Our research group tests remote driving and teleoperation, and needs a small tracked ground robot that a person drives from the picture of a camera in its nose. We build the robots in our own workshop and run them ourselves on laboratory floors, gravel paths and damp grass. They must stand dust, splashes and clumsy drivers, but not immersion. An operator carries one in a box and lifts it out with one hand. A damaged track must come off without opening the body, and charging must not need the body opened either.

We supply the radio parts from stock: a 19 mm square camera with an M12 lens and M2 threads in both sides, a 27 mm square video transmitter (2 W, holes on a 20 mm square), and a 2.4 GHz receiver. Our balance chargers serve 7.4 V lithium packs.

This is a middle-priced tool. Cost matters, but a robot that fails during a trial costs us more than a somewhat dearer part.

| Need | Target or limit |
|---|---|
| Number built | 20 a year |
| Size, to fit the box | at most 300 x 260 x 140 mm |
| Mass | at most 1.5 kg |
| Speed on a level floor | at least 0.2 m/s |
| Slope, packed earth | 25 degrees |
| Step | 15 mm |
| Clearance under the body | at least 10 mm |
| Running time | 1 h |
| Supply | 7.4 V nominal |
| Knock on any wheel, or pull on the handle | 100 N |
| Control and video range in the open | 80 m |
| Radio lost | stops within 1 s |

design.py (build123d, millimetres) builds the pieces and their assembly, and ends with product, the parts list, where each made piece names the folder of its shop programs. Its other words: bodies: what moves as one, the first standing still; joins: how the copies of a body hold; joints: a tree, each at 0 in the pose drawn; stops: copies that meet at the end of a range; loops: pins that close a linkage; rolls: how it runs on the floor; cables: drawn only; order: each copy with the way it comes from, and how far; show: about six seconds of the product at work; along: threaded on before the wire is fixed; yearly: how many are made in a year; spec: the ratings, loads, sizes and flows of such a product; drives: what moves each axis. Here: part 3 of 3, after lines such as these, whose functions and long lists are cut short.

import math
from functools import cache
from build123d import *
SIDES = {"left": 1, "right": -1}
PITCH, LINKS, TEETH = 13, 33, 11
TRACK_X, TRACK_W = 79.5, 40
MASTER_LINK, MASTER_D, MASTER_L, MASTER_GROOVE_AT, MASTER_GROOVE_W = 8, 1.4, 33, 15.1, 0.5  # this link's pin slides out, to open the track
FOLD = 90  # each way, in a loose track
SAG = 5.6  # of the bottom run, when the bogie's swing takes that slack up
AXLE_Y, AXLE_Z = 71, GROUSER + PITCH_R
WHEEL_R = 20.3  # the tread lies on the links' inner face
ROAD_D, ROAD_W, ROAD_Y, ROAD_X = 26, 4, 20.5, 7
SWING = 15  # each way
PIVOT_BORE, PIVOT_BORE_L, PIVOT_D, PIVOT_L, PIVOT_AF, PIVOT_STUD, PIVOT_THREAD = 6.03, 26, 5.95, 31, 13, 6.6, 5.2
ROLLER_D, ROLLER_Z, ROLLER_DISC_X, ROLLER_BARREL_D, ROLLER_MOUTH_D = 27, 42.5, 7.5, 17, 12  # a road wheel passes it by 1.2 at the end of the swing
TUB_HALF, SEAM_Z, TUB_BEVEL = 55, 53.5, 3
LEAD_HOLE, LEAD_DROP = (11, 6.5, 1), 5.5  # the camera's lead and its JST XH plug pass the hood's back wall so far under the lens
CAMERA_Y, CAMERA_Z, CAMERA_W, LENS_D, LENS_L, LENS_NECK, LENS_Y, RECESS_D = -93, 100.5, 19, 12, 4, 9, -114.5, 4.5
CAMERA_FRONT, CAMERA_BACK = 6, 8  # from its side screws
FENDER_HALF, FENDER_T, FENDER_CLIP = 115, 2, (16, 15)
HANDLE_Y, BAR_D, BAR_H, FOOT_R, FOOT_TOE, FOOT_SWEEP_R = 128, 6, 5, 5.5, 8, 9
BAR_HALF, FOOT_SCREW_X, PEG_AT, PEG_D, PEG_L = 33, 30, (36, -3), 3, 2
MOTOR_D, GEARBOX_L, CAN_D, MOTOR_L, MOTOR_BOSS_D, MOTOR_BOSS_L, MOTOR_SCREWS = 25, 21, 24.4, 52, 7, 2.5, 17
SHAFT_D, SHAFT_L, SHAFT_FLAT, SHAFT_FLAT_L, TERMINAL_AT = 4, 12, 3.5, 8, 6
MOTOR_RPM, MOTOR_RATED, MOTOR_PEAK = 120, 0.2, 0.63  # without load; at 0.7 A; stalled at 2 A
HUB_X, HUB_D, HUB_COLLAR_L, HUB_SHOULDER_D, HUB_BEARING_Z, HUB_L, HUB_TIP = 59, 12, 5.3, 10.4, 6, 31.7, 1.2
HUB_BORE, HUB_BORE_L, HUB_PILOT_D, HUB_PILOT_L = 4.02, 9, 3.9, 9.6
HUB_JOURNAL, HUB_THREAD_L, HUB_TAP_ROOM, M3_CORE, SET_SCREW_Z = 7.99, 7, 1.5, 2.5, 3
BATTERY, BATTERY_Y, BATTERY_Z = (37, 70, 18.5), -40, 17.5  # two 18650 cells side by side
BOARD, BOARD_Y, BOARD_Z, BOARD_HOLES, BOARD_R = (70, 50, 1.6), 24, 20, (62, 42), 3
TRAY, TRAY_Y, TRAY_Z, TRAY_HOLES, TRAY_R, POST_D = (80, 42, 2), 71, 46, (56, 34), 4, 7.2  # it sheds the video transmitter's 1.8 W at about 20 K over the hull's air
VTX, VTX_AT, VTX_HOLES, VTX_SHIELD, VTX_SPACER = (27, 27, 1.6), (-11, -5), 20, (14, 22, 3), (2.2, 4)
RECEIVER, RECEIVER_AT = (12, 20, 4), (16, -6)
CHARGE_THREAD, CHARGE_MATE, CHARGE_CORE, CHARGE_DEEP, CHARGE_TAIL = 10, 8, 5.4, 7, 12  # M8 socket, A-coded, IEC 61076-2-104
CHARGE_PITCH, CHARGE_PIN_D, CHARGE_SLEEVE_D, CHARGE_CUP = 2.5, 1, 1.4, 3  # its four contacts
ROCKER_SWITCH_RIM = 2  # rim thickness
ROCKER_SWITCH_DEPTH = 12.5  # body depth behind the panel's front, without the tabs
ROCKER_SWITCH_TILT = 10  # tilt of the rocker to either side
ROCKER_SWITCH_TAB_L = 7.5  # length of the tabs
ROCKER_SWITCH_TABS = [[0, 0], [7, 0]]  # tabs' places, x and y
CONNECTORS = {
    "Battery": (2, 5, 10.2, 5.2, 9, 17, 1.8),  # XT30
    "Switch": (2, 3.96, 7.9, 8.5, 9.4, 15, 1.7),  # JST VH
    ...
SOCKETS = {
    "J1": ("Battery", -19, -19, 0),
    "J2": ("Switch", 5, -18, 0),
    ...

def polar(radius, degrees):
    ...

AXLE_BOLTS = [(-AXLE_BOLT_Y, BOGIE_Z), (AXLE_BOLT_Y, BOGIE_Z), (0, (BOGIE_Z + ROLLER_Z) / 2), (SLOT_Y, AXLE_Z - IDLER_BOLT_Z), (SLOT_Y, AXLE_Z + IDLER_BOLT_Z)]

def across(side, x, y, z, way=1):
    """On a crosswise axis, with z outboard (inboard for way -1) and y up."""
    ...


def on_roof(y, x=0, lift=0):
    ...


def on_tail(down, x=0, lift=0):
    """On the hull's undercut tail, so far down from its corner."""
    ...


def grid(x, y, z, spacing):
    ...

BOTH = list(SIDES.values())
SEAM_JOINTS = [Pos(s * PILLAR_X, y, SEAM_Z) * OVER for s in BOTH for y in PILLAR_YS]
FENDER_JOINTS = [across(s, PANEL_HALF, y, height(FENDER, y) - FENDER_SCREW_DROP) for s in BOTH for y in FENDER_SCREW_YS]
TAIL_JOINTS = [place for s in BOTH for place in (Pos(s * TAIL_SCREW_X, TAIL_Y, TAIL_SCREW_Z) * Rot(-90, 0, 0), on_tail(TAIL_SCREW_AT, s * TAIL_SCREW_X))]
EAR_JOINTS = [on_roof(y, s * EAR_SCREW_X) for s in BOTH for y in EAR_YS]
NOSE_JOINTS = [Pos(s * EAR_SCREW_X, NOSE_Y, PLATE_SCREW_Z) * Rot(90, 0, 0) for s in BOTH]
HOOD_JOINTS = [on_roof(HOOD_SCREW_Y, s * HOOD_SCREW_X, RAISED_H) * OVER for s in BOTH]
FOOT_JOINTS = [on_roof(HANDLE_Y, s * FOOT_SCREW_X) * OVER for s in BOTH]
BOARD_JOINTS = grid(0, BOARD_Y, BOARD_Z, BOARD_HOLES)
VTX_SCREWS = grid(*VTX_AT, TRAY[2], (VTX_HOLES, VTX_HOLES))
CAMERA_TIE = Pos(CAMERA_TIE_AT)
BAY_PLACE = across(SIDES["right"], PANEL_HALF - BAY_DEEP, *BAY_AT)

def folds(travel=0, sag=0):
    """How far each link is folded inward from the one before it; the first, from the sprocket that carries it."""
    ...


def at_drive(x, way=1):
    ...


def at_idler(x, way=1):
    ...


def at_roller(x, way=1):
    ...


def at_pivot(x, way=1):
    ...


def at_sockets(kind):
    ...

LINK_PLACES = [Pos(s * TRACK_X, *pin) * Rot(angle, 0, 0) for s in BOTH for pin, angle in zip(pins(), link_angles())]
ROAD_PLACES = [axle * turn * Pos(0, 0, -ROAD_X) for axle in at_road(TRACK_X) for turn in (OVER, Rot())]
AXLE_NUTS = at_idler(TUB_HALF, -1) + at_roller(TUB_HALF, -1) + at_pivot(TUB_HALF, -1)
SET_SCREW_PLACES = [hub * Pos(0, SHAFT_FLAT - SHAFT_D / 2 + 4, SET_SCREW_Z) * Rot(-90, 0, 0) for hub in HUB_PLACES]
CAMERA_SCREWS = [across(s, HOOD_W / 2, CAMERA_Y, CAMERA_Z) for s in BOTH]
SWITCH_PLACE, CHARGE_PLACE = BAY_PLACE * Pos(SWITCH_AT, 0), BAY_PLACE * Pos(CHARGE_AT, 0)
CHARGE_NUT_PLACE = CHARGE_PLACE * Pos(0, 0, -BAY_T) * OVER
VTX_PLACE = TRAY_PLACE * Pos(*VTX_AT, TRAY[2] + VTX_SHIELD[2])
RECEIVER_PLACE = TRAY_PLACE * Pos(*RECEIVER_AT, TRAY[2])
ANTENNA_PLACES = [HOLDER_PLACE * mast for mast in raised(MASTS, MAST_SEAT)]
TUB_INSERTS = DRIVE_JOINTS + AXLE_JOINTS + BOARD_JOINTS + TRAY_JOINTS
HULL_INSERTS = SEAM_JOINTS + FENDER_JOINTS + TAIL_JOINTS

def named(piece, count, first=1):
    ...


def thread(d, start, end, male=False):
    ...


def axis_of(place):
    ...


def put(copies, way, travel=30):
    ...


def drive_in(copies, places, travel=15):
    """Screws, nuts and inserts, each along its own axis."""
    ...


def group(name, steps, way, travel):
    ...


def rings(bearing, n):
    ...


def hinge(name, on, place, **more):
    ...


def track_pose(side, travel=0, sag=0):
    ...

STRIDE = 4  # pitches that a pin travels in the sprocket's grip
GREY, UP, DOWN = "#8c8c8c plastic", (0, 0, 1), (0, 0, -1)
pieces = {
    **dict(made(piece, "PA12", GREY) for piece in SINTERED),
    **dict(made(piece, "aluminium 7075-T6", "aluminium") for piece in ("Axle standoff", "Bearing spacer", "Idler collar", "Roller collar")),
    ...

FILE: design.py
pieces["Drive hub"]["threads"] = [thread(3, [0, 0, HUB_L], [0, 0, HUB_L - HUB_THREAD_L]), thread(3, [0, HUB_D / 2, SET_SCREW_Z], [0, HUB_BORE / 2, SET_SCREW_Z])]
pieces["Handle bar"]["threads"] = [thread(3, [BAR_D / 2, 0, s * FOOT_SCREW_X], [-BAR_D / 2, 0, s * FOOT_SCREW_X]) for s in BOTH]
pieces["Bogie pin"]["threads"] = [thread(4, [0, 0, -PIVOT_STUD], [0, 0, PIVOT_THREAD - PIVOT_STUD], male=True)]
pieces["Radio tray"]["threads"] = [thread(2, list(screw.position), list(screw.position - (0, 0, TRAY[2]))) for screw in VTX_SCREWS]

INSERTS = [
    ("Tub insert", TUB_INSERTS, "Tub-1"),
    ("Hull insert", HULL_INSERTS, "Upper hull-1"),
    ("Cover insert", EAR_JOINTS + NOSE_JOINTS, "Upper hull-1"),
    ("Hood insert", HOOD_JOINTS, "Hood-1"),
]
LEADS = [(kind, n + 1) for kind in CONNECTORS for n in range(len(at_sockets(kind)))]


def with_inserts(host):
    return [{"put": [host]}] + [step for piece, places, where in INSERTS if where == host for step in drive_in(named(piece, len(places)), places, 8)]


bodies = {"hull": ["Tub-1"], "switch": ["Switch rocker-1"]}
# Screws without a lock nut, but for the cover's, take a threadlocker that is safe on plastics; the joins leave it out
joins = [[copy, host, "press"] for piece, places, host in INSERTS for copy in named(piece, len(places))]  # knurled, and melted in
joins += [["Switch housing-1", "Upper hull-1", "snap"], ["Charge port insert-1", "Charge port shell-1", "press"], ["Cable tie-1", "Cover-1", "tie"]]
joins += [["Receiver-1", "Radio tray-1", "glue"], *[[copy, "Antenna holder-1", "glue"] for copy in ("Video antenna-1", "Control antenna-1")]]  # foam tape, and a dab of silicone each
joins += [["Battery strap-1", "Battery-1", "tie"]]  # it runs under the cradle and closes by hook and loop
joins += [[f"{kind} socket-{n}", "Control board-1", "solder"] for kind, n in LEADS]
joins += [[f"{kind} plug-{n}", f"{kind} socket-{n}", "press"] for kind, n in LEADS]  # held by their own contacts and catches
joints = [{**hinge("switch", "hull", SWITCH_PLACE * Pos(0, 0, ROCKER_SWITCH_RIM / 2)), "axis": list(Plane(SWITCH_PLACE).y_dir), "range": [0, 2 * ROCKER_SWITCH_TILT], "holds_by": ["Switch rocker-1", "Switch housing-1"]}]
loops, stops, drives = [], [], []
order = with_inserts("Tub-1")

for k, (side, s) in enumerate(SIDES.items()):
    n, out, inward = k + 1, (s, 0, 0), (-s, 0, 0)

    # The axle plate shuts its three nuts in, with the tub on its side
    order += [put(named("Axle nut", len(AXLE_NUTS))[k::2], out, 8), put(f"Axle plate-{n}", out, 10), put(named("Axle plate screw", len(AXLE_BOLTS), len(AXLE_BOLTS) * k + 1), out, 15)]

    # Drive: the hub runs in two bearings, and the motor only turns it, by a set screw on its shaft's flat
    sprocket, pair = f"{side} sprocket", (2 * k + 1, 2 * k + 2)
    bodies[sprocket] = [f"{piece}-{n}" for piece in ("Sprocket", "Drive hub", "Motor shaft", "Set screw", "Hub clip", "Sprocket washer", "Sprocket screw")] + [f"Drive bearing inner-{b}" for b in pair]
    joints.append(hinge(sprocket, "hull", at_drive(TRACK_X)[k]))
    drives.append({"joint": sprocket, "by": [f"Gearmotor-{n}", f"Motor shaft-{n}"], "rated": MOTOR_RATED, "peak": MOTOR_PEAK, "speed": 6 * MOTOR_RPM, "brake": False})
    joins += [[f"Drive bearing outer-{b}", f"Bearing housing-{n}", "press"] for b in pair]
    housing = [{"put": [f"Bearing housing-{n}"]}, put(rings("Drive", pair[0]), inward), put(rings("Drive", pair[1]), out), put(f"Drive hub-{n}", inward, 40), put(f"Hub clip-{n}", UP, 15)]
    motor = [{"put": [f"Gearmotor-{n}", f"Motor shaft-{n}"]}, put(f"Motor plate-{n}", out), put(named("Motor screw", 2, 2 * k + 1), out)]
    order += group(f"{side} drive", [*motor, *group(f"{side} housing", housing, out, 20), put(f"Set screw-{n}", axis_of(SET_SCREW_PLACES[k]), 20)], out, 70)
    order += [put(named("Housing screw", 3, 3 * k + 1), out), put(f"Sprocket-{n}", out), put(f"Sprocket washer-{n}", out), put(f"Sprocket screw-{n}", out)]

    # Bogie with four road wheels; each nut is tightened on its axle's shoulder, and squeezes no cheek.
    bogie, axles = f"{side} bogie", (2 * k + 1, 2 * k + 2)
    discs = range(4 * k + 1, 4 * k + 5)
    bodies[bogie] = [f"Bogie-{n}", *[f"Road axle {piece}-{a}" for a in axles for piece in ("screw", "nut")], *[f"Road bearing inner-{d}" for d in discs]]
    joints.append(hinge(bogie, "hull", at_pivot(TRACK_X)[k], range=[-SWING, SWING], holds_by="load", lifted=True, after={sprocket: 0, **track_pose(side, sag=SAG)}))
    stops += [{"joint": bogie, "at": end, "between": [f"Bogie-{n}", "Tub-1"]} for end in (-SWING, SWING)]
    joins += [[f"Road axle nut-{a}", f"Bogie-{n}", "press"] for a in axles]
    steps = [{"put": [f"Bogie-{n}"]}, put([f"Road axle nut-{a}" for a in axles], inward)]
    for d in discs:
        wheel = f"{side} road wheel {d - 4 * k}"
        bodies[wheel] = [f"Road wheel-{d}", f"Road bearing outer-{d}"]
        joints.append(hinge(wheel, bogie, ROAD_PLACES[d - 1]))
        joins.append([f"Road bearing outer-{d}", f"Road wheel-{d}", "press"])
        steps += group(wheel, [{"put": [f"Road wheel-{d}"]}, put(rings("Road", d), axis_of(ROAD_PLACES[d - 1]), 10)], DOWN, 30)
    steps += [put([f"Road axle screw-{a}" for a in axles], out, 40)]
    order += [put(f"Bogie pin-{n}", out), *group(bogie, steps, out, 40), put(f"Bogie clip-{n}", DOWN, 20)]

    # Idler and return roller, each on two bearings that its screw, at 2 N m, clamps to the axle plate through metal only.
    for name, wheel, axle, cap, screw, place in ((f"{side} idler", "Idler", n, "Idler collar", "Idler screw", at_idler(TRACK_X)[k]), (f"{side} roller", "Return roller", n + 2, "Roller collar", "Roller screw", at_roller(TRACK_X)[k])):
        pair = (2 * axle - 1, 2 * axle)
        bodies[name] = [f"{wheel}-{n}", *[f"Axle bearing outer-{b}" for b in pair]]
        joints.append(hinge(name, "hull", place))
        joins += [[f"Axle bearing outer-{b}", f"{wheel}-{n}", "press"] for b in pair]
        order += group(name, [{"put": [f"{wheel}-{n}"]}, put(rings("Axle", pair[0]), inward), put(f"Bearing spacer-{axle}", out), put(rings("Axle", pair[1]), out), put(f"{cap}-{n}", out), put(f"{screw}-{n}", out, 60), put(f"Axle standoff-{axle}", inward, 40)], out, 50)

    # Track: a closed chain, driven by the sprocket's teeth on its horns.
    # Its links are pinned flat on an anvil, each pin pressed flush; the strip is wound round the wheels and closed by the master pin.
    places = LINK_PLACES[k * LINKS : (k + 1) * LINKS]
    links, track_pins = named("Track link", LINKS, k * LINKS + 1), named("Track pin", LINKS - 1, k * (LINKS - 1) + 1)
    track_pins.insert(MASTER_LINK, f"Master pin-{n}")
    clips = named("Master clip", 2, 2 * k + 1)
    for i, (link, pin, place, fold) in enumerate(zip(links, track_pins, places, folds())):
        name = f"{side} link {i + 1}"
        bodies[name] = [link, pin, *clips * (i == MASTER_LINK)]
        joins += [[clip, pin, "clamp"] for clip in clips] if i == MASTER_LINK else [[pin, link, "press"]]
        on, reach = (f"{side} link {i}", [-FOLD - fold, FOLD - fold]) if i else (sprocket, [-360 / TEETH, 0])
        joints.append(hinge(name, on, place, range=reach, limp=True))
    loops.append({"between": [f"{side} link {LINKS}", f"{side} link 1"], "at": list(places[0].position), "axis": [1, 0, 0]})
    strip = [{"put": [links[MASTER_LINK]]}]
    for i in [*range(MASTER_LINK + 1, LINKS), *range(MASTER_LINK)]:
        strip += [put(links[i], [-v for v in axis_of(places[i])], 12), put(track_pins[i], out, 40)]
    order += [{"group": f"{side} track", "steps": strip}, {"put": [f"@{side} track"], "in_place": "wound"}, put(f"Master pin-{n}", out, 40), put(clips, UP, 10)]

order += group("board", [{"put": ["Control board-1"]}, put([f"{kind} socket-{n}" for kind, n in LEADS], UP)], UP, 50) + drive_in(named("Board screw", 4), BOARD_JOINTS)
radio = [{"put": ["Radio tray-1"]}, put([*named("Transmitter spacer", 4), "Receiver-1"], UP), put("Video transmitter-1", UP), put(named("Transmitter screw", 4), UP)]
order += group("radio", radio, UP, 30) + group("antennas", [{"put": ["Antenna holder-1"]}, put(["Video antenna-1", "Control antenna-1"], UP)], UP, 30)
order += [put(named("Tray screw", 4), UP), put("Battery-1", UP, 50), {"put": ["Battery strap-1"], "in_place": "threaded"}, put(["Motor plug-1", "Motor plug-2", "Signal plug-1", "Video plug-1"], UP, 40)]
handle = [{"put": ["Handle bar-1"]}, put("Left handle foot-1", (1, 0, 0), 15), put("Right handle foot-1", (-1, 0, 0), 15)]
upper = with_inserts("Upper hull-1") + group("handle", handle, axis_of(on_roof(HANDLE_Y)), 20) + drive_in(named("Foot screw", 2), FOOT_JOINTS)
upper += [put(["Switch housing-1", "Switch rocker-1"], axis_of(BAY_PLACE)), put(["Charge port shell-1", "Charge port insert-1"], axis_of(BAY_PLACE)), put("Charge port nut-1", axis_of(CHARGE_NUT_PLACE), 20)]
upper += [put("Tail plate-1", axis_of(on_tail(0)), 40), *drive_in(named("Tail screw", 4), TAIL_JOINTS)]
upper += [put("Nose plate-1", (0, -1, 0)), *drive_in(named("Nose screw", 2), NOSE_JOINTS), put("Left fender-1", (1, 0, 0)), put("Right fender-1", (-1, 0, 0)), *drive_in(named("Fender screw", 8), FENDER_JOINTS)]
order += group("upper hull", upper, UP, 70) + drive_in(named("Hull screw", 4), SEAM_JOINTS, 55)

order += [put(["Switch plug-1", "Charge plug-1", "Balance plug-1"], UP, 100), put(["Signal plug-2", "Battery plug-1"], UP, 100)]  # the camera is plugged in with the finished cover held over the hatch
hood = with_inserts("Hood-1") + [put("Camera-1", (0, -1, 0), 40), *drive_in(named("Camera screw", 2), CAMERA_SCREWS)]
order += group("cover", [{"put": ["Cover-1"]}, *group("hood", hood, UP, 30), *drive_in(named("Hood screw", 2), HOOD_JOINTS), {"put": ["Cable tie-1"], "in_place": "tied"}], UP, 40) + drive_in(named("Cover screw", 6), EAR_JOINTS)


def driving(strides, steps=20, seconds=0.7):
    """Moves that drive ahead (1) or astern (-1), a stride each."""
    radii = {"idler": WHEEL_R, "roller": ROLLER_D / 2, **{f"road wheel {d}": ROAD_D / 2 for d in (1, 2, 3, 4)}}

    def pose(run, travel):
        values = {"roll": round(PITCH * run, 3)}
        for side in SIDES:
            values |= {f"{side} {wheel}": round(math.degrees(run * PITCH / r), 1) for wheel, r in radii.items()}
            values |= {f"{side} sprocket": round(travel * 360 / TEETH, 3), **track_pose(side, travel)}
        return values

    moves = []
    for k, way in enumerate(strides):
        run, start = STRIDE * sum(strides[:k]), STRIDE * (way < 0)
        poses = [pose(run + way * STRIDE * i / steps, start + way * STRIDE * i / steps) for i in range(steps + 1)]
        moves.append({"move": poses[0], "seconds": 0})
        moves += [{"move": {name: value for name, value in now.items() if value != last[name]}, "seconds": seconds / steps, "steady": True} for last, now in zip(poses, poses[1:])]
    return moves


def wires(d, colours, *route):
    """Wires side by side; each point of the route is (place, direction, step from one wire to the next)."""
    shifts = [k - (len(colours) - 1) / 2 for k in range(len(colours))]
    return [{"d": d, "finish": f"{colour} rubber", "through": [["hull", list(Vector(at) + shift * Vector(step)), list(way)] for at, way, step in route]} for colour, shift in zip(colours, shifts)]


def into(socket):
    """The end of a route, on top of that socket's plug."""
    kind, x, y, turn = SOCKETS[socket]
    return (x, BOARD_Y + y, BOARD_Z + BOARD[2] + CONNECTORS[kind][5]), DOWN, (*polar(CONNECTORS[kind][1], turn), 0)


def over(socket, way, reach):
    """A quarter bend of radius reach before that plug, arriving in the direction way."""
    at, _, step = into(socket)
    return Vector(at) + reach * (Vector(UP) - Vector(way)), way, step


def tied(tie, way, d):
    """Wires of that diameter, close together on the edge of a tie's lug."""
    return (tie * Pos(0, 0, -d / 2 - 0.1)).position, way, (d + 0.1, 0, 0)


AHEAD, ASTERN, POWER, ABREAST = (0, -1, 0), (0, 1, 0), ("red", "black"), (2, 0, 0)
PACK_TOP = (-CONNECTORS["Battery"][1], BATTERY_Y + BATTERY[1] / 2 - 8, BATTERY_Z + BATTERY[2])
PACK_TAP = (CONNECTORS["Battery"][1], *PACK_TOP[1:])
TAB_STEP = Plane(SWITCH_PLACE).x_dir * ROCKER_SWITCH_TABS[1][0]
TABS = (SWITCH_PLACE * Pos(ROCKER_SWITCH_TABS[1][0] / 2, 0, -ROCKER_SWITCH_DEPTH - ROCKER_SWITCH_TAB_L)).position
CAMERA_LEADS = Vector(0, CAMERA_Y + CAMERA_BACK, CAMERA_Z - LEAD_DROP)
LOOP_R, LOOP_DROP = 18, 10  # of the camera lead's slack, which lets the cover lift well clear of the hatch
VTX_FRONT = (VTX_PLACE * Pos(0, -VTX[1] / 2, VTX[2] / 2)).position
RECEIVER_FRONT = (RECEIVER_PLACE * Pos(0, -RECEIVER[1] / 2, RECEIVER[2] / 2)).position

# Supply: 7.4 V (6.6 to 8.4 V) from the pack, which gives up to 10 A, by J1 through fuse F1 (5 A) and, by J2, the main switch, which is the stop button.
# Rail VM, 7.4 V, 5 A: two MOSFET bridges (2 A each with the motors stalled) and the video transmitter (0.3 A, J6).
# Rail 5 V, 0.8 A, from U4: controller U3, receiver (0.1 A, J5) and camera (0.12 A, J7).
# The receiver's 3.3 V signal reaches U3 through U5, a buffer with a TTL input (high from 2 V); U3's line to the transmitter is divided to 3.3 V.
# Left motor: driver U1, Q1 to Q4, J3. Right motor: U2, Q5 to Q8, J4. Each gate has its own pin of U3. The motors' wires and plugs bear 3 A.
# Each motor has a resettable fuse of its own (F4, F5: holds 0.75 A, trips from 1.5 A), which cuts a stall off within seconds,
# and a two-way suppressor across it (D1, D2). There are no brakes or encoders.
# Charging: a 2S balance charger, 8.4 V and 1.3 A, on the M8 port, by J9: plus through F2 (2 A) to the pack's side of the switch, minus,
# and from the pack's J8 its middle tap through F3 (1 A) and its thermistor. The cover stays on.
# U3's firmware, which is no part of this design, must hold the motors to 6 V by pulse width, ramp a reversal over 0.2 s, leave 1 us between a leg's two gates,
# and short both motors 0.5 s after the radio is lost or under 3.3 V a cell. The switch's leads end in 4.8 mm push-on sleeves, left undrawn
cables = wires(2.2, POWER[::-1], (PACK_TOP, UP, into("J1")[2]), ((-12, -3.5, 48), (-0.64, 0.77, 0), into("J1")[2]), into("J1"))
cables += wires(1, ("white", "blue"), (PACK_TAP, UP, ABREAST), ((10, -6, 45), (0.4, 1, 0), ABREAST), over("J8", (0.3, 0.95, 0), 12), into("J8"))
cables += wires(2.2, ("red", "red"), (TABS, (1, 0, 0), TAB_STEP), ((-8, 24, 78), (0.5, -0.6, -0.7), (-2.8, -2.8, 0)), ((5, 6, 50), DOWN, -Vector(into("J2")[2])), (*into("J2")[:2], -Vector(into("J2")[2])))
at, down, step = into("J9")
for k, (colour, cup) in enumerate(zip(("black", "red", "blue", "white"), grid(0, 0, -CHARGE_TAIL - CHARGE_CUP, (CHARGE_PITCH, CHARGE_PITCH)))):
    pole = Vector(at) + (k - 1.5) * Vector(step)
    cables += wires(1.2, [colour], ((CHARGE_PLACE * cup).position, (1, 0, 0), step), (pole + (-3, 26, 46), (0.3, -0.8, -0.6), step), (pole + (0, 0, 14), down, step), (pole, down, step))
for s, socket in zip(BOTH, ("J3", "J4")):
    at, down, step = into(socket)
    for e, colour in zip((1, -1), POWER):
        tab = (across(s, TUB_HALF, AXLE_Y, AXLE_Z) * Pos(e * TERMINAL_AT, e * TERMINAL_AT, -MOTOR_L - 1)).position
        pole = Vector(at) + s * e / 2 * Vector(step)
        clear = Vector(tab.X, AXLE_Y - MOTOR_D / 2 - 1, pole.Z + 3 + 3 * e)  # out of the gap between the motors
        crest = pole + (-s * 3, 5.5, 8 + 2 * e)
        cables += wires(1.4, [colour], (tab, clear - tab, step), (clear, (0, -1, 0.8), step), (crest, (s * 0.7, -1, 0), step), (pole, down, step))
cables += wires(1, ("red", "black", "white"), (RECEIVER_FRONT, (0, -1, 0.4), ABREAST), over("J5", (0.6, -0.8, 0), 14), into("J5"))
cables += wires(1, ("red", "black", "yellow", "white"), (VTX_FRONT, AHEAD, (-2, 0, 0)), over("J6", (-0.7, -0.7, 0), 14), into("J6"))
slack = [(CAMERA_LEADS + (3 * k + 4, 60 + LOOP_R * dy, -LOOP_DROP * k), way, ABREAST) for k, (dy, way) in enumerate([(0, ASTERN), (1, DOWN), (0, AHEAD), (-1, DOWN), (0, ASTERN)])]
cables += wires(1, ("red", "black", "yellow"), (CAMERA_LEADS, ASTERN, ABREAST), tied(CAMERA_TIE, ASTERN, 1), *slack, over("J7", ASTERN, 16), into("J7"))
for antenna, front, length in zip(ANTENNA_PLACES, (VTX_FRONT, RECEIVER_FRONT), (VTX[1], RECEIVER[1])):
    cables += wires(1.1, ["grey"], (antenna.position, DOWN, ABREAST), (antenna.position + (0, -4, -4), AHEAD, ABREAST), (front + (0, length, 0), AHEAD, ABREAST))

KNOCK = 100
loads = [{"on": copy, "newtons": KNOCK, "way": list(way)} for copy, way in (("Handle bar-1", UP), ("Bogie-1", UP), ("Sprocket-1", UP), ("Idler-1", ASTERN))]
loads += [{"joint": "left sprocket", "newton_metres": MOTOR_PEAK}]

product = {
    "name": "Tracked FPV ground robot",
    "yearly": 20,
    "pieces": pieces,
    "bodies": bodies,
    "joins": joins,
    "joints": joints,
    "stops": stops,
    "loops": loops,
    "drives": drives,
    "cables": cables,
    "rolls": {"along": [0, -1, 0], "wheels": []},  # only the tracks touch the floor; it also turns, by unequal track speeds
    "order": order,
    "spec": {"size": [2 * FENDER_HALF, 272, 118], "grams": 1200, "volts": 7.4, "run_hours": 1, "loads": loads},
    "show": [{"move": {"switch": 2 * ROCKER_SWITCH_TILT}, "seconds": 0.4}, *driving([1] * 5 + [-1] * 3)],
}
